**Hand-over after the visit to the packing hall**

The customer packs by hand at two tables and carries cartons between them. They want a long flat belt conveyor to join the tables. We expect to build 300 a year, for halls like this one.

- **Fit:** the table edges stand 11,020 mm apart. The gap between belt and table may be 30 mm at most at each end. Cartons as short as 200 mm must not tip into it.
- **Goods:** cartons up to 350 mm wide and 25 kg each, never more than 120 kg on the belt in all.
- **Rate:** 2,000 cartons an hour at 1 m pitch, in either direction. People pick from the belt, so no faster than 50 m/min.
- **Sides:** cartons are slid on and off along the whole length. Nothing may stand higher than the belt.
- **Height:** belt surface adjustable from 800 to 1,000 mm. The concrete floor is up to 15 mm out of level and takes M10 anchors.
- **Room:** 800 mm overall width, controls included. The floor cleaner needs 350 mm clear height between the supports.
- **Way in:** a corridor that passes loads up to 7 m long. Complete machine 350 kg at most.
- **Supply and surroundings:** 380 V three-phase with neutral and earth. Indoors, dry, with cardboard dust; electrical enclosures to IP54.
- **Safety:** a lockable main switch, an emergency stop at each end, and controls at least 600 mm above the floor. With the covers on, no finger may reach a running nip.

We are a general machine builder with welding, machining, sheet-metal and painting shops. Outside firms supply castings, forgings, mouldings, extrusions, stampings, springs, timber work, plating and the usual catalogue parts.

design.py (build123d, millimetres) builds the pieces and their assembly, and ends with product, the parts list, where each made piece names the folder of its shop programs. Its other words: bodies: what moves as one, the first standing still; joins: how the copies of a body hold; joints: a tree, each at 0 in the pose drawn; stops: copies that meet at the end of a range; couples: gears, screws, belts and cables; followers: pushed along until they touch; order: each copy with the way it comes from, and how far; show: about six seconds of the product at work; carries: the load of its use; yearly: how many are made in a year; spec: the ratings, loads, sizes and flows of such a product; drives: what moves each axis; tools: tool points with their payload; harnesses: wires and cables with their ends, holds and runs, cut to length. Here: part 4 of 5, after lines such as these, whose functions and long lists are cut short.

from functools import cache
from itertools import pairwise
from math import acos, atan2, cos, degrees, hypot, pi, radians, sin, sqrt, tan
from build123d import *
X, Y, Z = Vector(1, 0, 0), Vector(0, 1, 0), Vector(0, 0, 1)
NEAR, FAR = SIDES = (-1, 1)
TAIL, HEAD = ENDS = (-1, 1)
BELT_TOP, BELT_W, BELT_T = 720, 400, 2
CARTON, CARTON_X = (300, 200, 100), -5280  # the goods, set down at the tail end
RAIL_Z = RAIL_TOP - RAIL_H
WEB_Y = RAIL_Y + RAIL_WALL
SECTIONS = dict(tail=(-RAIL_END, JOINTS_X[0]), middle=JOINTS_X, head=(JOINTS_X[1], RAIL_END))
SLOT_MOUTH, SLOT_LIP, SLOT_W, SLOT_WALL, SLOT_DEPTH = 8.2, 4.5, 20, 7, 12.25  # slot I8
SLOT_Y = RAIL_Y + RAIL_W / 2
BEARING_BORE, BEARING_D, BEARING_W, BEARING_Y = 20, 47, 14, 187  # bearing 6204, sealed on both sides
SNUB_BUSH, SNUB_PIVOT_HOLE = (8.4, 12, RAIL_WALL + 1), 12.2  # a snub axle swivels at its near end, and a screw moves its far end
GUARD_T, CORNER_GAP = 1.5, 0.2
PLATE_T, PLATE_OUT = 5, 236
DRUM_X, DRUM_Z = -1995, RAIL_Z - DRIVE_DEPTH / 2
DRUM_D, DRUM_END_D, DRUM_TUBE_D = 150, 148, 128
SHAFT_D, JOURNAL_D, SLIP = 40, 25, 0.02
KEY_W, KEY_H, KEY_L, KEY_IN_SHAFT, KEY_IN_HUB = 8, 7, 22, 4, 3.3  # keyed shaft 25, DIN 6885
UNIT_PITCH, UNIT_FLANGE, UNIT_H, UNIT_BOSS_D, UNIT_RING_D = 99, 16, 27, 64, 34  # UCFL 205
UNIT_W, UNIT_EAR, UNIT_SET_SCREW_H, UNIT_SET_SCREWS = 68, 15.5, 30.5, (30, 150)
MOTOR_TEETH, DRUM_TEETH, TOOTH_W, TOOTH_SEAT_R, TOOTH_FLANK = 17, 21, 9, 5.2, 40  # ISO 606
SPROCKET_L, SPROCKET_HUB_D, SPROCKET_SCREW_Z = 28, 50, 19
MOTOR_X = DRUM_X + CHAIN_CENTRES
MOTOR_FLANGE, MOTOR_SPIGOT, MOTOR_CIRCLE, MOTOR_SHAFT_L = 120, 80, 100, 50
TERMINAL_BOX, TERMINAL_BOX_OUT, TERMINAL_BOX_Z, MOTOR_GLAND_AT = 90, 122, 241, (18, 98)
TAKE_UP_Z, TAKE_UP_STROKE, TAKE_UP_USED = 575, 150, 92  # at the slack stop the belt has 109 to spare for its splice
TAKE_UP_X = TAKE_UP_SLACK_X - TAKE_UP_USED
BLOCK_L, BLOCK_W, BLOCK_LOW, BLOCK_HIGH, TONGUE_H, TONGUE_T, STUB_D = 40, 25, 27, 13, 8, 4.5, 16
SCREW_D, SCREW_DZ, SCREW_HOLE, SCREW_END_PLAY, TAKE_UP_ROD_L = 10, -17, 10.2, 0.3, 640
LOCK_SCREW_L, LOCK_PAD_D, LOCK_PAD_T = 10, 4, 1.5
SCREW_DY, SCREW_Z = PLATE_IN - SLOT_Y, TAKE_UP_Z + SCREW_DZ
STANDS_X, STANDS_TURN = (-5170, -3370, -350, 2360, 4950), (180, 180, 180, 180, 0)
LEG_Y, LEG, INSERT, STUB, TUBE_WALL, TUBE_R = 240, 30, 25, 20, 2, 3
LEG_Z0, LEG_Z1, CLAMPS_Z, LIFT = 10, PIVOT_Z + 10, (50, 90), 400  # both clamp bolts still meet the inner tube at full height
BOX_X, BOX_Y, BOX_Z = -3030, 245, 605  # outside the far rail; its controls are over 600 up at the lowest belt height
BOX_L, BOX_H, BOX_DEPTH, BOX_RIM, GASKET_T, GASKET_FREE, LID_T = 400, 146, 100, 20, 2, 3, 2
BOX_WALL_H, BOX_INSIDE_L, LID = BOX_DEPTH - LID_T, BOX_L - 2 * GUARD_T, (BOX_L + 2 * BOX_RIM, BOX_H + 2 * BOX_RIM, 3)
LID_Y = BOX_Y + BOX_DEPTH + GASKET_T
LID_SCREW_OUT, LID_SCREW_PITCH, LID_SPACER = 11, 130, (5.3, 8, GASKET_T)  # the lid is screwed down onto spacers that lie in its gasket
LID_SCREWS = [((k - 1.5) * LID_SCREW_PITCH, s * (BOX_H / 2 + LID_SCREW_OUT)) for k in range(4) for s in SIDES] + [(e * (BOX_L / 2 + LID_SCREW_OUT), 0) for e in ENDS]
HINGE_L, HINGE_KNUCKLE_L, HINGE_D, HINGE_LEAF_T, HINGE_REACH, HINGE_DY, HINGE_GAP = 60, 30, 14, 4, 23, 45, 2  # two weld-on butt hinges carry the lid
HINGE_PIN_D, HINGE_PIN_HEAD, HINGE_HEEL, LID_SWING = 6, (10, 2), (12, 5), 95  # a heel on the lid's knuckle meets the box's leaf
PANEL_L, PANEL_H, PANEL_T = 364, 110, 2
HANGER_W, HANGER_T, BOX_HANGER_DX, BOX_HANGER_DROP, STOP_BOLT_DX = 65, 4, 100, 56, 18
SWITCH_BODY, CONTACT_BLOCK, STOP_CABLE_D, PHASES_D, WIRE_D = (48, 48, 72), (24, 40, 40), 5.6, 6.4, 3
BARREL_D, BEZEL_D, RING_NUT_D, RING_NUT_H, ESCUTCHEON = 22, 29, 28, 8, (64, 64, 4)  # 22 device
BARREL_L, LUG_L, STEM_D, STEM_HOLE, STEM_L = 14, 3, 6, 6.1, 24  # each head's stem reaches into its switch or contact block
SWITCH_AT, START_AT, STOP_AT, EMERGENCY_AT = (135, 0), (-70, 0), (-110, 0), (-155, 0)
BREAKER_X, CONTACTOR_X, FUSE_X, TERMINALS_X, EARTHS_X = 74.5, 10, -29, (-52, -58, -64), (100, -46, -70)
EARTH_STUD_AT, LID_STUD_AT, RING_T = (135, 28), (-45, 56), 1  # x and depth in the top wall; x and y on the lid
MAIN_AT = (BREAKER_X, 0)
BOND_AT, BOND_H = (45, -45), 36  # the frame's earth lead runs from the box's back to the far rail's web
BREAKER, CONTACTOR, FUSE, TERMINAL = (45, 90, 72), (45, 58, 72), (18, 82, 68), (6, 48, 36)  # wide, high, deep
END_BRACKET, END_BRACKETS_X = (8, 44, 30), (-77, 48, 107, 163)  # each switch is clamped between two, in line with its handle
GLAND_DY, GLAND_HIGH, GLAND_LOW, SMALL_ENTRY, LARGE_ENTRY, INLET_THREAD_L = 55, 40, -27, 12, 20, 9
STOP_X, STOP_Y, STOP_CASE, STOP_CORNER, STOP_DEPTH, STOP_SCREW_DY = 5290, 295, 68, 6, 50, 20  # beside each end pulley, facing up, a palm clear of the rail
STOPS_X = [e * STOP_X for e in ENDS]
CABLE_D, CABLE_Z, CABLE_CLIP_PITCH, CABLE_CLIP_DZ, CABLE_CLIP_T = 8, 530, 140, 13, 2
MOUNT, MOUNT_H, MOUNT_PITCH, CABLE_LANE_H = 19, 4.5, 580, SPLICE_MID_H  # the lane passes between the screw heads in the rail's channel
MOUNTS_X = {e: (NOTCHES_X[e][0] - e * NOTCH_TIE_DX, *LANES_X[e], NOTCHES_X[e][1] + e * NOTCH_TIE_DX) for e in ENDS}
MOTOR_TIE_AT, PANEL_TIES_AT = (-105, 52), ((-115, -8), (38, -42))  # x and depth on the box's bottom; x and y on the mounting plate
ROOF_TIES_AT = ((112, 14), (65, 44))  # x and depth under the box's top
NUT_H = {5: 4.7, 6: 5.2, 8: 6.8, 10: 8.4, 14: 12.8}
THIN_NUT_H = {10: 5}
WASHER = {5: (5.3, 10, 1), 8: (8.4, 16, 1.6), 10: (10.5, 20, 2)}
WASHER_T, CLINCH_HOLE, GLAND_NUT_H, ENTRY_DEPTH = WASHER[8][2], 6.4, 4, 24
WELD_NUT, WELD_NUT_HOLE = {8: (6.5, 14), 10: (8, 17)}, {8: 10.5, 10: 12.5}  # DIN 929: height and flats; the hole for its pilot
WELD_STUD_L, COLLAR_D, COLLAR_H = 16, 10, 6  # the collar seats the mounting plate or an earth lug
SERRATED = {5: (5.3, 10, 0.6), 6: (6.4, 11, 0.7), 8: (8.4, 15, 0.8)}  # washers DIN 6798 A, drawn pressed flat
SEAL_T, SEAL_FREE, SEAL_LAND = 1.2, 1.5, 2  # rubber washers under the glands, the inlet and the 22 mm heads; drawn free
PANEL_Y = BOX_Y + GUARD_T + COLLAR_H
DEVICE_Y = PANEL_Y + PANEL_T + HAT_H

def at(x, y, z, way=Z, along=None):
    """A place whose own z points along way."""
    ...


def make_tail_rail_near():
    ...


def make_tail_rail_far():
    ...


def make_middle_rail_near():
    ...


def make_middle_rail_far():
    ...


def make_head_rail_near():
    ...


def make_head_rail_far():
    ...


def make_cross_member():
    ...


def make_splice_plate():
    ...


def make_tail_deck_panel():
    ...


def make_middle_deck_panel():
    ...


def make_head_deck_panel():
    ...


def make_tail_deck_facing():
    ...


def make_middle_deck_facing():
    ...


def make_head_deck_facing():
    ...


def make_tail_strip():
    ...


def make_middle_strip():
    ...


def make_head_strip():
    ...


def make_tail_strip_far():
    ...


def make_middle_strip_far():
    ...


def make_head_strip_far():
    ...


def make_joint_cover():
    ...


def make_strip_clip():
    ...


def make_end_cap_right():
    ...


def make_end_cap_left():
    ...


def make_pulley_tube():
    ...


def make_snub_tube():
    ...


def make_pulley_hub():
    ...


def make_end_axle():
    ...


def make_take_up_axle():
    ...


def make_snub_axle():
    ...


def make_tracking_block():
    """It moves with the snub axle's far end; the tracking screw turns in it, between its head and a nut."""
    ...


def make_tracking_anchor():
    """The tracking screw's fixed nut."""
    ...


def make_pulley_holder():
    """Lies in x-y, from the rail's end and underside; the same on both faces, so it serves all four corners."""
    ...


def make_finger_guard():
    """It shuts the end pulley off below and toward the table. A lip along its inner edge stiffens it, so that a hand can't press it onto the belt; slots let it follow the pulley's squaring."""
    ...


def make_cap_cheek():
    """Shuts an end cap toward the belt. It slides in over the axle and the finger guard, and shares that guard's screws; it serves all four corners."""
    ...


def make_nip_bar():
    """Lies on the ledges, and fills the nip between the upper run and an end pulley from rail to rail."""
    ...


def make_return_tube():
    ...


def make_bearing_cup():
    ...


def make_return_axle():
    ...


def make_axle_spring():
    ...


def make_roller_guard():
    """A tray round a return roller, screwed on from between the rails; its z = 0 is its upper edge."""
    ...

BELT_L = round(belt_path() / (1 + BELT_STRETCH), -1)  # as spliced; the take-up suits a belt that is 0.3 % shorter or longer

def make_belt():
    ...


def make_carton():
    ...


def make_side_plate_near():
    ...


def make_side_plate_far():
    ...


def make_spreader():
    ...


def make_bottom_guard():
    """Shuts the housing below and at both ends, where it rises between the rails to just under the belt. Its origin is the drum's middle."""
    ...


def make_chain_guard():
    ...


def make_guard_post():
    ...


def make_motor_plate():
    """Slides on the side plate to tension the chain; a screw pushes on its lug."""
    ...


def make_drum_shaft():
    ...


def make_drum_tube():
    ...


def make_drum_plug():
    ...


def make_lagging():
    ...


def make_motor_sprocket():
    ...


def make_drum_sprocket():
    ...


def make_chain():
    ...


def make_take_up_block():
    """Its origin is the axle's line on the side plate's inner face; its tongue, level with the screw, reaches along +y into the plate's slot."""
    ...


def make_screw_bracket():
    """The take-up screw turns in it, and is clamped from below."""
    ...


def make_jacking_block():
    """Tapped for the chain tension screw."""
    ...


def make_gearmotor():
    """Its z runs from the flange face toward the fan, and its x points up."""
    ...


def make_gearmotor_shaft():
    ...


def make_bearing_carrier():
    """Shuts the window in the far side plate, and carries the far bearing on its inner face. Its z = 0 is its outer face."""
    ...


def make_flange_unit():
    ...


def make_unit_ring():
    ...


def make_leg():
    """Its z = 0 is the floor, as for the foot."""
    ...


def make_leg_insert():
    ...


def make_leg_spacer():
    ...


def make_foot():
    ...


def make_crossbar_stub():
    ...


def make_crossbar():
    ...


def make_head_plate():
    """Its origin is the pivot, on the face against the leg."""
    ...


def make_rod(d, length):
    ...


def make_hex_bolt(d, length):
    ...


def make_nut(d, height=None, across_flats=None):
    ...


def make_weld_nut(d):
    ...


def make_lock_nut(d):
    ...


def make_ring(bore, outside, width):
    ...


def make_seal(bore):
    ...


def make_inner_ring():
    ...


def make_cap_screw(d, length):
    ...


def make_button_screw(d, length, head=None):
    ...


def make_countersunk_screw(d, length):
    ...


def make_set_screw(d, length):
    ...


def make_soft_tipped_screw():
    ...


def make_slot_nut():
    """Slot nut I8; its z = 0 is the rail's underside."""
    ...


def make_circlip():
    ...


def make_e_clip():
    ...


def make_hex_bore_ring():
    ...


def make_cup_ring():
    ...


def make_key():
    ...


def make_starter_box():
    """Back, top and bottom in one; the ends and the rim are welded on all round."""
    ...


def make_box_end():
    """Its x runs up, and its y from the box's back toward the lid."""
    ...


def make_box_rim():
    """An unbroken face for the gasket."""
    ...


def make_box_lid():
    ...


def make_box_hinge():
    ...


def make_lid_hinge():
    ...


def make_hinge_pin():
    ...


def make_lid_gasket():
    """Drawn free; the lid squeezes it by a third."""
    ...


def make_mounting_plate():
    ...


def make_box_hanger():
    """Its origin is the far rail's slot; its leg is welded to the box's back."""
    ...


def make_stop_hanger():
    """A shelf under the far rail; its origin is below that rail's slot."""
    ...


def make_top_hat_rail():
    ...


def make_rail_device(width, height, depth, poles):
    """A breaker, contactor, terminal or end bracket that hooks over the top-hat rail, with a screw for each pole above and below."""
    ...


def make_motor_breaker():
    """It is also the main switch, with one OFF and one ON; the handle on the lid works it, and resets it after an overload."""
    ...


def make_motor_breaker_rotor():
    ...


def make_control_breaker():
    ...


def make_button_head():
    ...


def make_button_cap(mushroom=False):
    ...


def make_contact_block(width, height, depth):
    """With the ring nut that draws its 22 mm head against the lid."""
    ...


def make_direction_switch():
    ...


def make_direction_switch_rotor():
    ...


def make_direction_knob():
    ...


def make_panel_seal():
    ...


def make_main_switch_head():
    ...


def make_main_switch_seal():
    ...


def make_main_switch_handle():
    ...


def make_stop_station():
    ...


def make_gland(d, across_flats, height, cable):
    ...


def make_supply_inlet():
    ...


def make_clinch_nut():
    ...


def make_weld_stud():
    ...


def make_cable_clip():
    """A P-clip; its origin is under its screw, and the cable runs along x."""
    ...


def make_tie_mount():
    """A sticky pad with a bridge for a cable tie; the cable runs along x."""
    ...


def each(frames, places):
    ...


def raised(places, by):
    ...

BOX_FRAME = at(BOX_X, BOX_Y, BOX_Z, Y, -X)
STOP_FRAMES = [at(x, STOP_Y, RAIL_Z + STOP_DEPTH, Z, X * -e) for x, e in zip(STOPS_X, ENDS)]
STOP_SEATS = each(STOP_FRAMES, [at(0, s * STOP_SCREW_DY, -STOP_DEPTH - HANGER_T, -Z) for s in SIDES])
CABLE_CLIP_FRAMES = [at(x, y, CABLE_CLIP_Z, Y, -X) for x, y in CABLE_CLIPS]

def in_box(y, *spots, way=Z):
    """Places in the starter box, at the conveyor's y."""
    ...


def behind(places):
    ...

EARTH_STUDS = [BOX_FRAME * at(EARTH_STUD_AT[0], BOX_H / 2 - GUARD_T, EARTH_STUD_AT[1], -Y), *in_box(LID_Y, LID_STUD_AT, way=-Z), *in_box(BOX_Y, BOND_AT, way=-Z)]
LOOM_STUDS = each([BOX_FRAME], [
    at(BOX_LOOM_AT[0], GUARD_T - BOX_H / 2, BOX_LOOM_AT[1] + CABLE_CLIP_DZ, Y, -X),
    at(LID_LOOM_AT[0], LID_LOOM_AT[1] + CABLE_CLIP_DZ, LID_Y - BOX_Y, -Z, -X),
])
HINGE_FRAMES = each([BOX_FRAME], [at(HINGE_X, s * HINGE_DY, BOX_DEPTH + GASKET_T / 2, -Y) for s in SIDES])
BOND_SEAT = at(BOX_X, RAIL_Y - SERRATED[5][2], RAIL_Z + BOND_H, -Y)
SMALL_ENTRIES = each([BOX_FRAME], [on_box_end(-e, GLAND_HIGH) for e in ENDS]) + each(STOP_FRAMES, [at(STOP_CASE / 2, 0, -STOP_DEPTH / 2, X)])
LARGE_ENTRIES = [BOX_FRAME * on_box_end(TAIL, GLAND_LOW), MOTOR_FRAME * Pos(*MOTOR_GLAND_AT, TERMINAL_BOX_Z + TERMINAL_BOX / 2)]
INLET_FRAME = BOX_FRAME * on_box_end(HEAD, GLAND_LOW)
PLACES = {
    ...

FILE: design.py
    "Earth terminal": in_box(DEVICE_Y, *((x, 0) for x in EARTHS_X)),
    "End bracket": in_box(DEVICE_Y, *((x, 0) for x in END_BRACKETS_X)),
    "Earth stud": EARTH_STUDS,
    "Earth washer": raised(EARTH_STUDS, COLLAR_H + RING_T),
    "Earth nut": raised(EARTH_STUDS, COLLAR_H + RING_T + SERRATED[5][2]),
    "Frame earth screw": [at(BOX_X, WEB_Y, RAIL_Z + BOND_H, Y)],
    "Frame earth washer": raised([BOND_SEAT], -SERRATED[5][2]),
    "Frame earth nut": each([BOND_SEAT], [Pos(0, 0, k * (NUT_H[5] + RING_T)) for k in (0, 1)]),
    "Rim clinch nut": in_box(BOX_Y + BOX_WALL_H, *LID_SCREWS, way=-Z),
    "Lid gasket": in_box(LID_Y - GASKET_FREE, (0, 0)),
    "Lid spacer": in_box(LID_Y - GASKET_T, *LID_SCREWS),
    "Box lid": in_box(LID_Y, (0, 0)),
    "Box hinge": HINGE_FRAMES,
    "Lid hinge": HINGE_FRAMES,
    "Hinge pin": [frame * at(0, 0, -s * HINGE_L / 2, Z * -s) for frame, s in zip(HINGE_FRAMES, SIDES)],
    "Lid screw": in_box(LID_Y + LID_T, *LID_SCREWS),
    "Direction switch": in_box(DEVICE_Y, SWITCH_AT),
    "Direction switch rotor": in_box(DEVICE_Y, SWITCH_AT),
    "Ring nut": in_box(LID_Y, MAIN_AT, SWITCH_AT, way=-Z),
    "Contact block": in_box(LID_Y, START_AT, STOP_AT, EMERGENCY_AT),
    **{f"Main switch {part}": in_box(LID_Y + LID_T + SEAL_T, MAIN_AT) for part in ("head", "handle")},
    **{f"Direction {part}": in_box(LID_Y + LID_T + SEAL_T, SWITCH_AT) for part in ("head", "knob")},
    **{f"{name} {part}": in_box(LID_Y + LID_T + SEAL_T, spot) for name, spot in (("Start", START_AT), ("Stop", STOP_AT), ("Emergency stop", EMERGENCY_AT)) for part in ("head", "button")},
    "Main switch seal": in_box(LID_Y + LID_T, MAIN_AT),
    "Panel seal": in_box(LID_Y + LID_T, SWITCH_AT, START_AT, STOP_AT, EMERGENCY_AT),
    "Supply inlet": raised([INLET_FRAME], SEAL_T),
    "Inlet nut": behind([INLET_FRAME]),
    # emergency stops at the ends, and the cables' ways
    "Stop hanger": [at(x, SLOT_Y, RAIL_Z - HANGER_T) for x in STOPS_X],
    "Stop station": STOP_FRAMES,
    "Stop station button": STOP_FRAMES,
    "Stop station washer": STOP_SEATS,
    "Stop station screw": raised(STOP_SEATS, WASHER[5][2]),
    "Small entry seal": SMALL_ENTRIES,
    "Small gland": raised(SMALL_ENTRIES, SEAL_T),
    "Small gland nut": behind(SMALL_ENTRIES[:2]),
    "Large entry seal": [*LARGE_ENTRIES, INLET_FRAME],
    "Large gland": raised(LARGE_ENTRIES, SEAL_T),
    "Large gland nut": behind(LARGE_ENTRIES[:1]),
    "Cable clip": CABLE_CLIP_FRAMES,
    "Cable clip screw": raised(CABLE_CLIP_FRAMES, CABLE_CLIP_T),
    "Rail tie mount": [at(x, WEB_Y, RAIL_Z + CABLE_LANE_H, Y) for e in ENDS for x in MOUNTS_X[e]],
    "Box tie mount": each([BOX_FRAME], [
        at(MOTOR_TIE_AT[0], GUARD_T - BOX_H / 2, MOTOR_TIE_AT[1], Y),
        *(at(*spot, PANEL_Y + PANEL_T - BOX_Y, Z, Y) for spot in PANEL_TIES_AT),
        *(at(x, BOX_H / 2 - GUARD_T, depth, -Y) for x, depth in ROOF_TIES_AT),
    ]),
    "Loom stud": LOOM_STUDS,
    "Loom clip": raised(LOOM_STUDS, COLLAR_H),
    "Loom nut": raised(LOOM_STUDS, COLLAR_H + CABLE_CLIP_T),
}

if __name__ == "__main__":
    assembly = Compound(children=[
        *[place * make_tail_rail_near() for place in PLACES["Tail rail near"]],  # Tail rail near
        *[place * make_tail_rail_far() for place in PLACES["Tail rail far"]],  # Tail rail far
        *[place * make_middle_rail_near() for place in PLACES["Middle rail near"]],  # Middle rail near
        *[place * make_middle_rail_far() for place in PLACES["Middle rail far"]],  # Middle rail far
        *[place * make_head_rail_near() for place in PLACES["Head rail near"]],  # Head rail near
        *[place * make_head_rail_far() for place in PLACES["Head rail far"]],  # Head rail far
        *[place * make_cross_member() for place in PLACES["Cross member"]],  # Cross member
        *[place * make_ring(*SERRATED[6]) for place in PLACES["Cross member washer"]],  # Cross member washer
        *[place * make_cap_screw(6, 20) for place in PLACES["Cross member screw"]],  # Cross member screw
        *[place * make_splice_plate() for place in PLACES["Splice plate"]],  # Splice plate
        *[place * make_ring(*SERRATED[8]) for place in PLACES["Splice washer"]],  # Splice washer
        *[place * make_hex_bolt(8, 16) for place in PLACES["Splice bolt"]],  # Splice bolt
        *[place * make_tail_deck_panel() for place in PLACES["Tail deck panel"]],  # Tail deck panel
        *[place * make_middle_deck_panel() for place in PLACES["Middle deck panel"]],  # Middle deck panel
        *[place * make_head_deck_panel() for place in PLACES["Head deck panel"]],  # Head deck panel
        *[place * make_tail_deck_facing() for place in PLACES["Tail deck facing"]],  # Tail deck facing
        *[place * make_middle_deck_facing() for place in PLACES["Middle deck facing"]],  # Middle deck facing
        *[place * make_head_deck_facing() for place in PLACES["Head deck facing"]],  # Head deck facing
        *[place * make_countersunk_screw(5, 20) for place in PLACES["Deck screw"]],  # Deck screw
        *[place * make_clinch_nut() for place in PLACES["Deck nut"]],  # Deck nut
        *[place * make_slot_nut() for place in PLACES["Slot nut"]],  # Slot nut
        *[place * make_belt() for place in PLACES["Belt"]],  # Belt
        *[place * make_carton() for place in PLACES["Carton"]],  # Carton
        *[place * make_tail_strip() for place in PLACES["Tail strip"]],  # Tail strip
        *[place * make_middle_strip() for place in PLACES["Middle strip"]],  # Middle strip
        *[place * make_head_strip() for place in PLACES["Head strip"]],  # Head strip
        *[place * make_tail_strip_far() for place in PLACES["Tail strip far"]],  # Tail strip far

        *[place * make_middle_strip_far() for place in PLACES["Middle strip far"]],  # Middle strip far
        *[place * make_head_strip_far() for place in PLACES["Head strip far"]],  # Head strip far
        *[place * make_joint_cover() for place in PLACES["Joint cover"]],  # Joint cover
        *[place * make_strip_clip() for place in PLACES["Strip clip"]],  # Strip clip
        *[place * make_end_cap_right() for place in PLACES["End cap right"]],  # End cap right
        *[place * make_end_cap_left() for place in PLACES["End cap left"]],  # End cap left
        *[place * make_cap_screw(5, 12) for place in PLACES["End cap screw"]],  # End cap screw
        *[place * make_pulley_tube() for place in PLACES["Pulley tube"]],  # Pulley tube
        *[place * make_pulley_hub() for place in PLACES["Pulley hub"]],  # Pulley hub
        *[place * make_snub_tube() for place in PLACES["Snub tube"]],  # Snub tube
        *[place * make_inner_ring() for place in PLACES["Idler bearing inner"]],  # Idler bearing inner
        *[place * make_ring(29.2, BEARING_D, BEARING_W) for place in PLACES["Idler bearing outer"]],  # Idler bearing outer
        *[place * make_circlip() for place in PLACES["Circlip"]],  # Circlip
        *[place * make_end_axle() for place in PLACES["End axle"]],  # End axle
        *[place * make_take_up_axle() for place in PLACES["Take-up axle"]],  # Take-up axle
        *[place * make_snub_axle() for place in PLACES["Snub axle"]],  # Snub axle
        *[place * make_ring(*SNUB_BUSH) for place in PLACES["Snub bush"]],  # Snub bush
        *[place * make_ring(*WASHER[8]) for place in PLACES["Snub washer"]],  # Snub washer
        *[place * make_cap_screw(8, 20) for place in PLACES["Snub screw"]],  # Snub screw
        *[place * make_button_screw(8, 30) for place in PLACES["Snub lock screw"]],  # Snub lock screw
        *[place * make_tracking_block() for place in PLACES["Tracking block"]],  # Tracking block
        *[place * make_button_screw(6, 50) for place in PLACES["Tracking screw"]],  # Tracking screw
        *[place * make_lock_nut(6) for place in PLACES["Tracking nut"]],  # Tracking nut
        *[place * make_tracking_anchor() for place in PLACES["Tracking anchor"]],  # Tracking anchor
        *[place * make_button_screw(8, 16) for place in PLACES["Tracking anchor screw"]],  # Tracking anchor screw
        *[place * make_pulley_holder() for place in PLACES["Pulley holder"]],  # Pulley holder
        *[place * make_ring(*WASHER[8]) for place in PLACES["Holder washer"]],  # Holder washer
        *[place * make_hex_bolt(8, 20) for place in PLACES["Holder bolt"]],  # Holder bolt
        *[place * make_ring(*WASHER[8]) for place in PLACES["Squaring washer"]],  # Squaring washer
        *[place * make_cap_screw(8, 35) for place in PLACES["Squaring screw"]],  # Squaring screw
        *[place * make_nip_bar() for place in PLACES["Nip bar"]],  # Nip bar
        *[place * make_ring(*WASHER[5]) for place in PLACES["Nip bar washer"]],  # Nip bar washer
        *[place * make_button_screw(5, 16) for place in PLACES["Nip bar screw"]],  # Nip bar screw
        *[place * make_finger_guard() for place in PLACES["Finger guard"]],  # Finger guard
        *[place * make_cap_cheek() for place in PLACES["Cap cheek"]],  # Cap cheek
        *[place * make_button_screw(5, 16) for place in PLACES["Finger guard screw"]],  # Finger guard screw
        *[place * make_return_tube() for place in PLACES["Return tube"]],  # Return tube
        *[place * make_return_axle() for place in PLACES["Return axle"]],  # Return axle
        *[place * make_bearing_cup() for place in PLACES["Bearing cup"]],  # Bearing cup
        *[place * make_hex_bore_ring() for place in PLACES["Roller bearing inner"]],  # Roller bearing inner
        *[place * make_cup_ring() for place in PLACES["Roller bearing outer"]],  # Roller bearing outer
        *[place * make_e_clip() for place in PLACES["Axle clip"]],  # Axle clip
        *[place * make_axle_spring() for place in PLACES["Axle spring"]],  # Axle spring
        *[place * make_roller_guard() for place in PLACES["Roller guard"]],  # Roller guard
        *[place * make_button_screw(4.2, 9.5, (8, 3.5, 2.5)) for place in PLACES["Roller guard screw"]],  # Roller guard screw
        *[place * make_side_plate_near() for place in PLACES["Side plate near"]],  # Side plate near
        *[place * make_side_plate_far() for place in PLACES["Side plate far"]],  # Side plate far
        *[place * make_ring(*WASHER[8]) for place in PLACES["Drive washer"]],  # Drive washer
        *[place * make_hex_bolt(8, 16) for place in PLACES["Drive bolt"]],  # Drive bolt
        *[place * make_spreader() for place in PLACES["Spreader"]],  # Spreader
        *[place * make_button_screw(8, 20) for place in PLACES["Spreader screw"]],  # Spreader screw
        *[place * make_bottom_guard() for place in PLACES["Bottom guard"]],  # Bottom guard
        *[place * make_button_screw(6, 16) for place in PLACES["Bottom guard screw"]],  # Bottom guard screw
        *[place * make_guard_post() for place in PLACES["Guard post"]],  # Guard post
        *[place * make_button_screw(6, 16) for place in PLACES["Guard post screw"]],  # Guard post screw
        *[place * make_chain_guard() for place in PLACES["Chain guard"]],  # Chain guard
        *[place * make_button_screw(6, 16) for place in PLACES["Chain guard screw"]],  # Chain guard screw
        *[place * make_drum_shaft() for place in PLACES["Drum shaft"]],  # Drum shaft
        *[place * make_drum_tube() for place in PLACES["Drum tube"]],  # Drum tube
        *[place * make_drum_plug() for place in PLACES["Drum plug"]],  # Drum plug
        *[place * make_lagging() for place in PLACES["Lagging"]],  # Lagging
        *[place * make_flange_unit() for place in PLACES["Near drum bearing"]],  # Near drum bearing
        *[place * make_unit_ring() for place in PLACES["Near drum bearing ring"]],  # Near drum bearing ring
        *[place * make_flange_unit() for place in PLACES["Far drum bearing"]],  # Far drum bearing
        *[place * make_unit_ring() for place in PLACES["Far drum bearing ring"]],  # Far drum bearing ring
        *[place * make_set_screw(6, 6) for place in PLACES["Bearing set screw"]],  # Bearing set screw
        *[place * make_hex_bolt(14, 35) for place in PLACES["Bearing bolt"]],  # Bearing bolt
        *[place * make_nut(14) for place in PLACES["Bearing nut"]],  # Bearing nut
        *[place * make_bearing_carrier() for place in PLACES["Bearing carrier"]],  # Bearing carrier
        *[place * make_button_screw(6, 12) for place in PLACES["Carrier screw"]],  # Carrier screw
        *[place * make_gearmotor() for place in PLACES["Gearmotor"]],  # Gearmotor
        *[place * make_gearmotor_shaft() for place in PLACES["Gearmotor shaft"]],  # Gearmotor shaft
        *[place * make_motor_plate() for place in PLACES["Motor plate"]],  # Motor plate
        *[place * make_cap_screw(6, 16) for place in PLACES["Motor screw"]],  # Motor screw
        *[place * make_ring(*WASHER[8]) for place in PLACES["Motor plate washer"]],  # Motor plate washer
        *[place * make_hex_bolt(8, 25) for place in PLACES["Motor plate bolt"]],  # Motor plate bolt
        *[place * make_lock_nut(8) for place in PLACES["Motor plate nut"]],  # Motor plate nut
        *[place * make_hex_bolt(10, 80) for place in PLACES["Chain tension screw"]],  # Chain tension screw
        *[place * make_nut(10) for place in PLACES["Chain tension nut"]],  # Chain tension nut
        *[place * make_jacking_block() for place in PLACES["Jacking block"]],  # Jacking block
        *[place * make_motor_sprocket() for place in PLACES["Motor sprocket"]],  # Motor sprocket
        *[place * make_drum_sprocket() for place in PLACES["Drum sprocket"]],  # Drum sprocket
        *[place * make_key() for place in PLACES["Key"]],  # Key
        *[place * make_set_screw(6, 10) for place in PLACES["Sprocket set screw"]],  # Sprocket set screw
        *[place * make_chain() for place in PLACES["Chain"]],  # Chain
        *[place * make_take_up_block() for place in PLACES["Take-up block"]],  # Take-up block
        *[place * make_set_screw(6, 10) for place in PLACES["Block set screw"]],  # Block set screw
        *[place * make_screw_bracket() for place in PLACES["Screw bracket"]],  # Screw bracket
        *[place * make_button_screw(8, 20) for place in PLACES["Bracket screw"]],  # Bracket screw
        *[place * make_rod(SCREW_D, TAKE_UP_ROD_L) for place in PLACES["Take-up screw"]],  # Take-up screw
        *[place * make_ring(*WASHER[10]) for place in PLACES["Take-up washer"]],  # Take-up washer
        *[place * make_nut(10) for place in PLACES["Take-up head nut"]],  # Take-up head nut
        *[place * make_nut(10, THIN_NUT_H[10]) for place in PLACES["Take-up jam nut"]],  # Take-up jam nut
        *[place * make_lock_nut(10) for place in PLACES["Take-up lock nut"]],  # Take-up lock nut
        *[place * make_soft_tipped_screw() for place in PLACES["Take-up clamp screw"]],  # Take-up clamp screw
        *[place * make_leg() for place in PLACES["Leg"]],  # Leg
        *[place * make_leg_insert() for place in PLACES["Leg insert"]],  # Leg insert
        *[place * make_foot() for place in PLACES["Foot"]],  # Foot
        *[place * make_weld_nut(10) for place in PLACES["Leg weld nut"]],  # Leg weld nut
        *[place * make_hex_bolt(10, 16) for place in PLACES["Leg clamp bolt"]],  # Leg clamp bolt
        *[place * make_crossbar_stub() for place in PLACES["Crossbar stub"]],  # Crossbar stub
        *[place * make_crossbar() for place in PLACES["Crossbar"]],  # Crossbar
        *[place * make_weld_nut(8) for place in PLACES["Crossbar weld nut"]],  # Crossbar weld nut
        *[place * make_hex_bolt(8, 12) for place in PLACES["Crossbar clamp bolt"]],  # Crossbar clamp bolt
        *[place * make_head_plate() for place in PLACES["Head plate"]],  # Head plate
        *[place * make_leg_spacer() for place in PLACES["Leg spacer"]],  # Leg spacer
        *[place * make_ring(*WASHER[8]) for place in PLACES["Pivot washer"]],  # Pivot washer
        *[place * make_hex_bolt(8, 50) for place in PLACES["Pivot bolt"]],  # Pivot bolt
        *[place * make_lock_nut(8) for place in PLACES["Pivot nut"]],  # Pivot nut
        *[place * make_ring(*WASHER[8]) for place in PLACES["Stand washer"]],  # Stand washer
        *[place * make_hex_bolt(8, 16) for place in PLACES["Stand bolt"]],  # Stand bolt
        *[place * make_box_hanger() for place in PLACES["Box hanger"]],  # Box hanger
        *[place * make_ring(*WASHER[8]) for place in PLACES["Hanger washer"]],  # Hanger washer
        *[place * make_hex_bolt(8, 16) for place in PLACES["Hanger bolt"]],  # Hanger bolt
        *[place * make_starter_box() for place in PLACES["Starter box"]],  # Starter box
        *[place * make_box_end() for place in PLACES["Box end"]],  # Box end
        *[place * make_box_rim() for place in PLACES["Box rim"]],  # Box rim
        *[place * make_weld_stud() for place in PLACES["Box stud"]],  # Box stud
        *[place * make_mounting_plate() for place in PLACES["Mounting plate"]],  # Mounting plate
        *[place * make_nut(5) for place in PLACES["Mounting plate nut"]],  # Mounting plate nut
        *[place * make_clinch_nut() for place in PLACES["Plate clinch nut"]],  # Plate clinch nut
        *[place * make_top_hat_rail() for place in PLACES["Top-hat rail"]],  # Top-hat rail
        *[place * make_button_screw(5, 6) for place in PLACES["Top-hat screw"]],  # Top-hat screw
        *[place * make_motor_breaker() for place in PLACES["Motor breaker"]],  # Motor breaker
        *[place * make_motor_breaker_rotor() for place in PLACES["Motor breaker rotor"]],  # Motor breaker rotor
        *[place * make_rail_device(*CONTACTOR, 5) for place in PLACES["Contactor"]],  # Contactor
        *[place * make_control_breaker() for place in PLACES["Control breaker"]],  # Control breaker
        *[place * make_rail_device(*TERMINAL, 1) for place in PLACES["Terminal"]],  # Terminal
        *[place * make_rail_device(*TERMINAL, 1) for place in PLACES["Earth terminal"]],  # Earth terminal
        *[place * make_rail_device(*END_BRACKET, 1) for place in PLACES["End bracket"]],  # End bracket
        *[place * make_weld_stud() for place in PLACES["Earth stud"]],  # Earth stud
        *[place * make_ring(*SERRATED[5]) for place in PLACES["Earth washer"]],  # Earth washer
        *[place * make_nut(5) for place in PLACES["Earth nut"]],  # Earth nut
        *[place * make_button_screw(5, 16) for place in PLACES["Frame earth screw"]],  # Frame earth screw
        *[place * make_ring(*SERRATED[5]) for place in PLACES["Frame earth washer"]],  # Frame earth washer
        *[place * make_nut(5) for place in PLACES["Frame earth nut"]],  # Frame earth nut
        *[place * make_clinch_nut() for place in PLACES["Rim clinch nut"]],  # Rim clinch nut
        *[place * make_lid_gasket() for place in PLACES["Lid gasket"]],  # Lid gasket
        *[place * make_box_lid() for place in PLACES["Box lid"]],  # Box lid
        *[place * make_ring(*LID_SPACER) for place in PLACES["Lid spacer"]],  # Lid spacer
        *[place * make_box_hinge() for place in PLACES["Box hinge"]],  # Box hinge
        *[place * make_lid_hinge() for place in PLACES["Lid hinge"]],  # Lid hinge
        *[place * make_hinge_pin() for place in PLACES["Hinge pin"]],  # Hinge pin
        *[place * make_button_screw(5, 10) for place in PLACES["Lid screw"]],  # Lid screw
        *[place * make_direction_switch() for place in PLACES["Direction switch"]],  # Direction switch
        *[place * make_direction_switch_rotor() for place in PLACES["Direction switch rotor"]],  # Direction switch rotor
        *[place * make_ring(BARREL_D, RING_NUT_D, RING_NUT_H) for place in PLACES["Ring nut"]],  # Ring nut
        *[place * make_contact_block(*CONTACT_BLOCK) for place in PLACES["Contact block"]],  # Contact block
        *[place * make_main_switch_head() for place in PLACES["Main switch head"]],  # Main switch head
        *[place * make_main_switch_handle() for place in PLACES["Main switch handle"]],  # Main switch handle
        *[place * make_button_head() for place in PLACES["Direction head"]],  # Direction head
        *[place * make_direction_knob() for place in PLACES["Direction knob"]],  # Direction knob
        *[place * make_button_head() for place in PLACES["Start head"]],  # Start head
        *[place * make_button_cap() for place in PLACES["Start button"]],  # Start button
        *[place * make_button_head() for place in PLACES["Stop head"]],  # Stop head
        *[place * make_button_cap() for place in PLACES["Stop button"]],  # Stop button
        *[place * make_button_head() for place in PLACES["Emergency stop head"]],  # Emergency stop head
        *[place * make_button_cap(mushroom=True) for place in PLACES["Emergency stop button"]],  # Emergency stop button
        *[place * make_supply_inlet() for place in PLACES["Supply inlet"]],  # Supply inlet
        *[place * make_nut(LARGE_ENTRY, GLAND_NUT_H, 24) for place in PLACES["Inlet nut"]],  # Inlet nut
        *[place * make_stop_hanger() for place in PLACES["Stop hanger"]],  # Stop hanger
        *[place * make_stop_station() for place in PLACES["Stop station"]],  # Stop station
        *[place * make_button_cap(mushroom=True) for place in PLACES["Stop station button"]],  # Stop station button
        *[place * make_ring(*WASHER[5]) for place in PLACES["Stop station washer"]],  # Stop station washer
        *[place * make_button_screw(5, 16) for place in PLACES["Stop station screw"]],  # Stop station screw
        *[place * make_gland(SMALL_ENTRY, 15, 22, STOP_CABLE_D) for place in PLACES["Small gland"]],  # Small gland
        *[place * make_nut(SMALL_ENTRY, GLAND_NUT_H, 15) for place in PLACES["Small gland nut"]],  # Small gland nut
        *[place * make_gland(LARGE_ENTRY, 24, 28, CABLE_D) for place in PLACES["Large gland"]],  # Large gland
        *[place * make_nut(LARGE_ENTRY, GLAND_NUT_H, 24) for place in PLACES["Large gland nut"]],  # Large gland nut
        *[place * make_main_switch_seal() for place in PLACES["Main switch seal"]],  # Main switch seal
        *[place * make_panel_seal() for place in PLACES["Panel seal"]],  # Panel seal
        *[place * make_seal(SMALL_ENTRY) for place in PLACES["Small entry seal"]],  # Small entry seal
        *[place * make_seal(LARGE_ENTRY) for place in PLACES["Large entry seal"]],  # Large entry seal
        *[place * make_cable_clip() for place in PLACES["Cable clip"]],  # Cable clip
        *[place * make_button_screw(5, 6) for place in PLACES["Cable clip screw"]],  # Cable clip screw
        *[place * make_tie_mount() for place in PLACES["Rail tie mount"]],  # Rail tie mount
        *[place * make_tie_mount() for place in PLACES["Box tie mount"]],  # Box tie mount
        *[place * make_weld_stud() for place in PLACES["Loom stud"]],  # Loom stud
        *[place * make_cable_clip() for place in PLACES["Loom clip"]],  # Loom clip
        *[place * make_lock_nut(5) for place in PLACES["Loom nut"]],  # Loom nut
    ])


# ================================================================ the product
def copies(*pieces, side=None, span=None):
    """The names of these pieces' copies: all, those on one side, or those within a span of x."""
    return [
        f"{piece}-{k}"
        for piece in pieces
        for k, place in enumerate(PLACES[piece], 1)
        if (side is None or side * place.position.Y > 0) and (span is None or span[0] < place.position.X < span[1])
    ]


def around(x, reach=60):
    return x - reach, x + reach


def put(names, way=None, travel=30):
    names = [names] if isinstance(names, str) else names
    return {"put": names} if way is None else {"put": names, "from": way, "travel": travel}


def group(name, steps):
    return {"group": name, "steps": [step for step in steps if step.get("put") != []]}


def from_sides(*pieces, span=None, travel=30, inside=False):
    """One piece after the other, on each side, from outside or from between the rails."""
    return [put(copies(piece, side=s, span=span), Y * (-s if inside else s), travel) for piece in pieces for s in SIDES]


def made(material, finish, *pieces, **words):
    return {piece: {"folder": piece.lower().replace(" ", "_").replace("-", "_"), "material": material, "finish": finish, **words} for piece in pieces}


def bought(name, *pieces, **words):
    return {piece: {"bought": name, **words} for piece in pieces}


def thread(d, pitch, start, end, male=False):
    return {"male": male, "d": d, "pitch": pitch, "from": [round(v, 3) for v in start], "to": [round(v, 3) for v in end]}


def hinge(name, x, z, on="frame", **words):
    return {"name": name, "type": "hinge", "on": on, "moves": name, "at": [x, 0, z], "axis": Y, **words}


STEEL, STAND_PAINT, DRIVE_PAINT, BOX_PAINT, BLACK = "mild steel S235", "#565c58 paint", "#8b9089 paint", "#c5c7c4 paint", "#1c1e22 plastic"
GEARMOTOR = "helical inline gear motor 0.55 kW 380 V three-phase 1400 rpm, ratio 12.9, flange 120, shaft 25 x 50"
FLANGE_UNIT, IDLER_BEARING = "flange ball bearing unit UCFL205", "sealed deep groove ball bearing 6204-2RS C3, 20 x 47 x 14"
ROLLER_BEARING = "sealed conveyor ball bearing, hexagon bore 11 x 32 x 10"
RED, YELLOW = "#d01818 plastic", "#f0c818 plastic"
CAM_SWITCH = "reversing cam switch 1-0-2, 3-pole 380 V 16 A, for top-hat rail, with floating lid coupling"
MOTOR_BREAKER = "rotary motor circuit breaker and isolating main switch 0-1, 3-pole 380 V, 1.6 to 2.5 A, with thermal overload and floating lid coupling"
BUTT_HINGE = f"weld-on loose-pin butt hinge {HINGE_L} x {2 * HINGE_REACH} x {HINGE_LEAF_T} with stop"
STOP_STATION = "emergency stop switch in a box, latching mushroom 40, 1 NC 220 V 6 A"
ACTUATORS = [
    ("padlockable rotary switch actuator 22 mm, with detents", "Main switch head", YELLOW, "Main switch handle", RED),
    ("rotary switch actuator 22 mm, three positions, with detents", "Direction head", BLACK, "Direction knob", BLACK),
    ("push button 22 mm, green, spring return", "Start head", BLACK, "Start button", "#1c9a3c plastic"),
    ("push button 22 mm, red, spring return", "Stop head", BLACK, "Stop button", RED),
    ("emergency stop push button 22 mm, latching mushroom 40", "Emergency stop head", YELLOW, "Emergency stop button", RED),
]
BARREL, RING_NUT = [thread(22, 1, (0, 0, 0), (0, 0, -BARREL_L), male=True)], [thread(22, 1, (0, 0, 0), (0, 0, -BARREL_L))]

PANELS, FACINGS, NEAR_STRIPS, FAR_STRIPS = ([f"{name.title()} {piece}" for name in SECTIONS] for piece in ("deck panel", "deck facing", "strip", "strip far"))

PIECES = {
    **made("aluminium 6063-T6", "#dfe3e8 anodised aluminium", *(f"{name.title()} rail {word}" for name in SECTIONS for word in ("near", "far"))),
    **made("aluminium 6063-T6", "aluminium", "Cross member"),
    **made("aluminium 6063-T6", "black anodised aluminium", "Nip bar"),
    **made("aluminium 6061-T6", "aluminium", "Spreader", "Guard post"),
    **made("aluminium 6061-T6", "black anodised aluminium", "Pulley holder"),
    **made("plywood", "plywood", *PANELS),
    **made("phenolic laminate", "#3b322c plastic", *FACINGS),
    **made("PVC", "#c0101f plastic", *NEAR_STRIPS, *FAR_STRIPS, flexible=True),  # rigid PVC, thin enough to be sprung in
    **made("ABS", BLACK, "Joint cover", "Strip clip", "End cap right", "End cap left"),
    **made("PA6", BLACK, "Bearing cup"),
    **made(STEEL, "zinc steel", "Splice plate", "Pulley tube", "Snub tube", "Return tube", "Return axle", "Leg spacer", "Stop hanger"),
    **made(STEEL, "zinc steel", "Screw bracket", "Jacking block", "Motor plate", "Tracking block", "Tracking anchor"),
    **made(STEEL, "zinc steel", "Take-up block", threads=[
        thread(SCREW_D, 1.5, *((e * BLOCK_L / 2, -SCREW_DY, SCREW_DZ) for e in ENDS)),
        thread(6, 1, (BLOCK_L / 2, -SCREW_DY, 0), (STUB_D / 2, -SCREW_DY, 0)),
    ]),
    **made("free-cutting steel 11SMnPb30", "blackened steel", "Pulley hub"),
    **made("steel C45", "blackened steel", "End axle", "Take-up axle", "Snub axle"),
    **made("spring steel", "steel", "Axle spring"),
    **made("galvanised steel DX51D", "zinc steel", "Roller guard", "Mounting plate"),
    **made("steel DC01", "black paint", "Finger guard", "Cap cheek"),
    **made("steel DC01", DRIVE_PAINT, "Chain guard"),
    **made(STEEL, DRIVE_PAINT, "Side plate near", "Side plate far", "Bearing carrier", "Bottom guard"),
    **made(STEEL, DRIVE_PAINT, "Drum tube", "Drum plug"),
    **made("structural steel S355", DRIVE_PAINT, "Drum shaft"),
    **made("steel DC01", BOX_PAINT, "Starter box", "Box end", "Box rim", "Box lid"),
    **made(STEEL, BOX_PAINT, "Box hanger"),
    **made("foam", "black rubber", "Lid gasket"),
    **made("cast polyurethane", "black rubber", "Lagging"),
    **made(STEEL, STAND_PAINT, "Leg", "Leg insert", "Foot", "Crossbar stub", "Crossbar", "Head plate"),
    **bought(f"conveyor belt 400 x 2, antistatic PVC on two plies of polyester fabric, with a notched V-guide K8, open, with fingers for a hot splice at {BELT_L / 1000:.2f} m", "Belt",
             material="fabric", finish="#4b555f plastic", grams=23700),
    **bought("packed carton 300 x 200 x 100", "Carton", material="card", finish="#d9c3a0 paint", grams=3000, prop=True),
    **bought("roller chain 10B-1, 54 links", "Chain", material="steel", finish="blackened steel", grams=810),
    **{
        piece: {"bought": f"sprocket 10B-1, {teeth} hardened teeth, finished bore 25 H7 with keyway", "material": "steel C45", "finish": "blackened steel",
                "threads": [thread(6, 1, *((r, 0, SPROCKET_SCREW_Z) for r in (SPROCKET_HUB_D / 2, JOURNAL_D / 2 + KEY_IN_HUB)))]}
        for piece, teeth in (("Motor sprocket", MOTOR_TEETH), ("Drum sprocket", DRUM_TEETH))
    },
    **bought(GEARMOTOR, "Gearmotor", material="aluminium", finish="#26292a paint", grams=13500, threads=[
        *(thread(6, 1, p.position, p.position + Z * 14) for p in PolarLocations(MOTOR_CIRCLE / 2, 4, 45)),
        thread(LARGE_ENTRY, 1.5, (*MOTOR_GLAND_AT, TERMINAL_BOX_Z + TERMINAL_BOX / 2), (*MOTOR_GLAND_AT, TERMINAL_BOX_Z + TERMINAL_BOX / 2 - 10)),
    ]),
    **bought(GEARMOTOR, "Gearmotor shaft", material="steel", finish="steel", grams=235),
    **bought(FLANGE_UNIT, "Near drum bearing", "Far drum bearing", material="cast iron", finish="#2f4f46 paint", grams=520),
    **bought(FLANGE_UNIT, "Near drum bearing ring", "Far drum bearing ring", material="steel", finish="steel", grams=110, threads=[
        thread(6, 1, *(Vector(r, 0, UNIT_SET_SCREW_H).rotate(Axis.Z, angle) for r in (UNIT_RING_D / 2, JOURNAL_D / 2))) for angle in UNIT_SET_SCREWS
    ]),
    **bought(IDLER_BEARING, "Idler bearing inner", "Idler bearing outer", material="steel", finish="steel"),
    **bought(ROLLER_BEARING, "Roller bearing inner", material="steel", finish="steel", grams=18),
    **bought(ROLLER_BEARING, "Roller bearing outer", material="steel", finish="steel", grams=25),
    **bought("circlip DIN 471 20 x 1.2", "Circlip", material="spring steel", finish="blackened steel", grams=1.8),
    **bought("DIN6799 9", "Axle clip"),
    **bought("parallel key DIN 6885 A 8 x 7 x 22", "Key", material="steel", finish="steel", grams=9),
    **bought("slot nut I8 M8", "Slot nut", material="steel", finish="zinc steel", grams=11, threads=[thread(8, 1.25, (0, 0, SLOT_LIP - 2), (0, 0, 10))]),
    **{
        piece: {"bought": f"weld nut DIN 929 M{d}", "material": STEEL, "finish": STAND_PAINT, "threads": [thread(d, pitch, (0, 0, -1), (0, 0, WELD_NUT[d][0]))]}
        for piece, d, pitch in (("Leg weld nut", 10, 1.5), ("Crossbar weld nut", 8, 1.25))
    },
    **bought("top-hat rail EN 60715 35 x 7.5", "Top-hat rail", material="steel", finish="zinc steel", grams=105),
    **bought(MOTOR_BREAKER, "Motor breaker", material="PA6 V0", finish="light grey plastic", grams=290),
    **bought(MOTOR_BREAKER, "Motor breaker rotor", material="PA6 V0", finish="white plastic", grams=8),
    **bought("contactor 3-pole 380 V 6 A AC-3 with holding contact, coil 220 V", "Contactor", material="PA6 V0", finish="dark grey plastic", grams=230),
    **bought("miniature circuit breaker 1-pole 220 V C2 A", "Control breaker", material="PA6 V0", finish="white plastic", grams=110),
    **bought("screw terminal block 4 mm2 for top-hat rail", "Terminal", material="PA6 V0", finish="grey plastic", grams=10),
    **bought("earth terminal block 4 mm2 for top-hat rail", "Earth terminal", material="PA6 V0", finish="#8fb830 plastic", grams=14),
    **bought("screw-on end bracket for top-hat rail", "End bracket", material="PA6 V0", finish="grey plastic", grams=9),
    **bought(CAM_SWITCH, "Direction switch", material="PA6 V0", finish=BLACK, grams=150),
    **bought(CAM_SWITCH, "Direction switch rotor", material="PA6 V0", finish="white plastic", grams=8),
    **bought("ring nut M22x1", "Ring nut", material="PA6", finish=BLACK, threads=[thread(BARREL_D, 1, (0, 0, 0), (0, 0, RING_NUT_H))]),
    **bought("contact block 1 NO + 1 NC 220 V 6 A, with 22 mm adapter", "Contact block", material="PA6 V0", finish="dark grey plastic", grams=28, threads=RING_NUT),
    **{
        piece: {"bought": name, "material": "PA6", "finish": finish, **words}
        for name, head, head_finish, moving, moving_finish in ACTUATORS
        for piece, finish, words in ((head, head_finish, {"threads": BARREL}), (moving, moving_finish, {}))
    },
    **bought(STOP_STATION, "Stop station", material="PC", finish=YELLOW, grams=170, threads=[
        *(thread(5, 0.8, (0, s * STOP_SCREW_DY, -STOP_DEPTH), (0, s * STOP_SCREW_DY, 12 - STOP_DEPTH)) for s in SIDES),
        thread(SMALL_ENTRY, 1.5, (STOP_CASE / 2, 0, -STOP_DEPTH / 2), (STOP_CASE / 2 - 10, 0, -STOP_DEPTH / 2)),
    ]),
    **bought(STOP_STATION, "Stop station button", material="PA6", finish=RED, grams=18),
    **bought("mains inlet connector M23, 5-pole 380 V 16 A", "Supply inlet", material="brass", finish="nickel", grams=60, threads=[
        thread(LARGE_ENTRY, 1.5, (0, 0, 0), (0, 0, -INLET_THREAD_L), male=True),
    ]),
    **{
        piece: {"bought": f"gland lock nut M{d}x1.5", "material": "brass", "finish": "nickel", "threads": [thread(d, 1.5, (0, 0, 0), (0, 0, GLAND_NUT_H))]}
        for piece, d in (("Small gland nut", SMALL_ENTRY), ("Large gland nut", LARGE_ENTRY), ("Inlet nut", LARGE_ENTRY))
    },
    **{
        piece: {"bought": f"rubber sealing washer for M{d}", "material": "rubber NBR", "finish": "black rubber"}
        for piece, d in (("Small entry seal", SMALL_ENTRY), ("Large entry seal", LARGE_ENTRY), ("Panel seal", BARREL_D))
    },
    **bought("GLAND M12", "Small gland"),
    **bought("cable gland M20x1.5 for 6 to 12 mm, IP68", "Large gland", material="PA6", finish=BLACK, grams=12, threads=[thread(LARGE_ENTRY, 1.5, (0, 0, 0), (0, 0, -8), male=True)]),
    **bought("P-clip 8 for an M5 screw", "Cable clip", "Loom clip", material="PA6", finish=BLACK, grams=0.8),
    **bought("rubber sealing gasket for a 64 x 64 switch front", "Main switch seal", material="rubber NBR", finish="black rubber"),
    **bought("self-adhesive cable tie mount 19 x 19", "Rail tie mount", "Box tie mount", material="ABS", finish="white plastic", grams=0.7),
    **bought(f"{BUTT_HINGE}, fixed half", "Box hinge", material=STEEL, finish=BOX_PAINT),
    **bought(f"{BUTT_HINGE}, moving half", "Lid hinge", material=STEEL, finish=BOX_PAINT),
    **bought(f"knurled hinge pin {HINGE_PIN_D} x {HINGE_L} with head", "Hinge pin", material="stainless steel 304", finish="steel"),
    **bought("spacer ring 5.3 x 8 x 2", "Lid spacer", material="steel", finish="zinc steel", grams=0.4),
    **bought("spacer ring 8.4 x 12 x 5", "Snub bush", material="steel", finish="zinc steel", grams=2.3),
    **bought("CLINCH M5", "Plate clinch nut", "Rim clinch nut", "Deck nut"),
    **bought(f"weld stud M5 x {WELD_STUD_L} with collar {COLLAR_D} x {COLLAR_H}", "Earth stud", "Box stud", "Loom stud", material=STEEL, finish="copper", grams=5, threads=[
        thread(5, 0.8, (0, 0, COLLAR_H), (0, 0, WELD_STUD_L), male=True),
    ]),
    **bought("serrated lock washer DIN 6798 A 5.3", "Earth washer", "Frame earth washer", material="spring steel", finish="zinc steel", grams=0.3),
    **bought("serrated lock washer DIN 6798 A 6.4", "Cross member washer", material="spring steel", finish="zinc steel", grams=0.4),
    **bought("serrated lock washer DIN 6798 A 8.4", "Splice washer", material="spring steel", finish="zinc steel", grams=0.8),
    **bought("ISO4032 M5", "Earth nut", "Frame earth nut", "Mounting plate nut"),
    **bought("ISO7380 M5x6", "Top-hat screw", "Cable clip screw", finish="zinc steel"),
    **bought("ISO7380 M5x10", "Lid screw", finish="zinc steel"),
    **bought("ISO7380 M5x16", "Frame earth screw", "Stop station screw", finish="zinc steel"),
    **bought("ISO4017 M8x12", "Crossbar clamp bolt"),
    **bought("ISO4017 M8x16", "Splice bolt", "Drive bolt", "Stand bolt", "Hanger bolt"),
    **bought("ISO4017 M8x20", "Holder bolt"),
    **bought("ISO4017 M8x25", "Motor plate bolt"),
    **bought("ISO4017 M8x50", "Pivot bolt"),
    **bought("ISO4017 M10x16", "Leg clamp bolt"),
    **bought("ISO4017 M10x80", "Chain tension screw"),
    **bought("ISO4017 M14x35", "Bearing bolt"),
    **bought("ISO4762 M5x12", "End cap screw", finish="blackened steel"),
    **bought("ISO4762 M6x16", "Motor screw"),
    **bought("ISO4762 M6x20", "Cross member screw"),
    **bought("ISO4762 M8x20", "Snub screw"),
    **bought("ISO4762 M8x35 with locking patch", "Squaring screw", finish="blackened steel"),
    **bought("ISO7380 M5x16", "Finger guard screw", "Nip bar screw", finish="blackened steel"),
    **bought("ISO7380 M6x12", "Carrier screw", finish="zinc steel"),
    **bought("ISO7380 M6x16", "Bottom guard screw", "Guard post screw", "Chain guard screw", finish="zinc steel"),
    **bought("ISO7380 M6x50", "Tracking screw", finish="zinc steel"),
    **bought("ISO7380 M8x16", "Tracking anchor screw", finish="zinc steel"),
    **bought("ISO7380 M8x20", "Spreader screw", "Bracket screw", finish="zinc steel"),
    **bought("ISO7380 M8x30", "Snub lock screw", finish="zinc steel"),
    **bought("ISO10642 M5x20", "Deck screw"),
    **bought("TAPPING 4.2x9.5", "Roller guard screw"),
    **bought("ISO4026 M6x6", "Bearing set screw"),
    **bought("ISO4026 M6x10", "Sprocket set screw", "Block set screw"),
    **bought(f"brass-tipped set screw M6 x {LOCK_SCREW_L}", "Take-up clamp screw", material="steel", finish="blackened steel", grams=1.8, threads=[
        thread(6, 1, (0, 0, 0), (0, 0, -LOCK_SCREW_L), male=True),
    ]),
    **bought(f"ROD M10x{TAKE_UP_ROD_L}", "Take-up screw"),
    **bought("ISO4032 M10", "Take-up head nut", "Chain tension nut"),
    **bought("ISO4032 M14", "Bearing nut"),
    **bought("ISO4035 M10", "Take-up jam nut"),
    **bought("ISO7040 M5", "Loom nut"),
    **bought("ISO7040 M6", "Tracking nut"),
    **bought("ISO7040 M8", "Pivot nut", "Motor plate nut"),
    **bought("ISO7040 M10", "Take-up lock nut"),
    **bought("ISO7089 M5", "Stop station washer", "Nip bar washer"),
    **bought("ISO7089 M8", "Squaring washer", finish="blackened steel"),
    **bought("ISO7089 M8", "Holder washer", "Drive washer", "Motor plate washer", "Pivot washer", "Stand washer", "Hanger washer", "Snub washer"),
    **bought("ISO7089 M10", "Take-up washer"),
}

bodies, joints, joins, stops, couples, followers, order = {"feet": copies("Foot", "Leg insert")}, [], [], [], [], [], []

# ---------------------------------------------------------------- height
# The bed is jacked up with all twenty clamp bolts loose; each is then tightened to 10 N m.
# The legs also swing 35 degrees each way in their head plates, and are bolted fast before the feet take the floor; no joint
joints += [{"name": "height", "type": "slide", "on": "feet", "moves": "frame", "at": [STANDS_X[2], -LEG_Y, CLAMPS_Z[0]], "axis": Z, "range": [0, LIFT],
            "holds_by": ["Leg clamp bolt-9", "Leg insert-5"], "comes_out": True}]
stops += [{"joint": "height", "at": 0, "between": ["Leg spacer-11", "Leg insert-5"]}]

# ---------------------------------------------------------------- drive train
# The motor plate is jacked up to 6 each way to tension the chain, and bolted fast; no joint
bodies["motor"] = ["Gearmotor shaft-1", "Motor sprocket-1", "Key-1", "Sprocket set screw-1"]
bodies["drum"] = [*copies("Drum shaft", "Drum tube", "Drum plug", "Lagging", "Drum sprocket", "Near drum bearing ring", "Far drum bearing ring", "Bearing set screw"), "Key-2", "Sprocket set screw-2"]
joints += [hinge("motor", MOTOR_X, DRUM_Z) | {"at": [MOTOR_X, -PLATE_OUT, DRUM_Z]}, hinge("drum", DRUM_X, DRUM_Z)]
couples += [{"follows": "drum", "drive": "motor", "between": ["Drum sprocket-1", "Motor sprocket-1"], "belt": "Chain-1", "ratio": MOTOR_TEETH / DRUM_TEETH}]
joins += [[plug, other, "weld"] for plug in copies("Drum plug") for other in ("Drum shaft-1", "Drum tube-1")]  # MAG fillets, with legs of 9 on the shaft
joins += [["Lagging-1", "Drum tube-1", "overmould"]]
joins += [["Sprocket set screw-1", "Motor sprocket-1", "glue"], ["Sprocket set screw-2", "Drum sprocket-1", "glue"]]  # thread locker

bodies["carton"] = ["Carton-1"]
joints += [{"name": "carton", "type": "slide", "on": "frame", "moves": "carton", "at": [CARTON_X, 0, BELT_TOP], "axis": X, "range": [0, -2 * CARTON_X], "loose": True}]


def belt_couple(name, tube, d, carrying_face):
    ratio = (DRUM_D + BELT_T) / (d + BELT_T) * (-1 if carrying_face else 1)
    return {"follows": name, "drive": "drum", "between": [tube, "Lagging-1"], "belt": "Belt-1", "ratio": ratio, "crossed": carrying_face}

# ---------------------------------------------------------------- take-up
# Each screw turns by its two jammed nuts, between them and a nylon-insert nut that is set for end play; a brass-tipped screw clamps it.
bodies["take-up"] = copies("Take-up axle", "Take-up block", "Block set screw") + copies("Idler bearing inner", "Circlip", span=around(TAKE_UP_X))
TAKE_UP_RANGE = [-TAKE_UP_USED, TAKE_UP_STROKE - TAKE_UP_USED]
joints += [{"name": "take-up", "type": "slide", "on": "frame", "moves": "take-up", "at": [TAKE_UP_X, 0, TAKE_UP_Z], "axis": -X, "range": TAKE_UP_RANGE}]
stops += [{"joint": "take-up", "at": end, "between": ["Take-up block-1", "Side plate near-1"]} for end in TAKE_UP_RANGE]
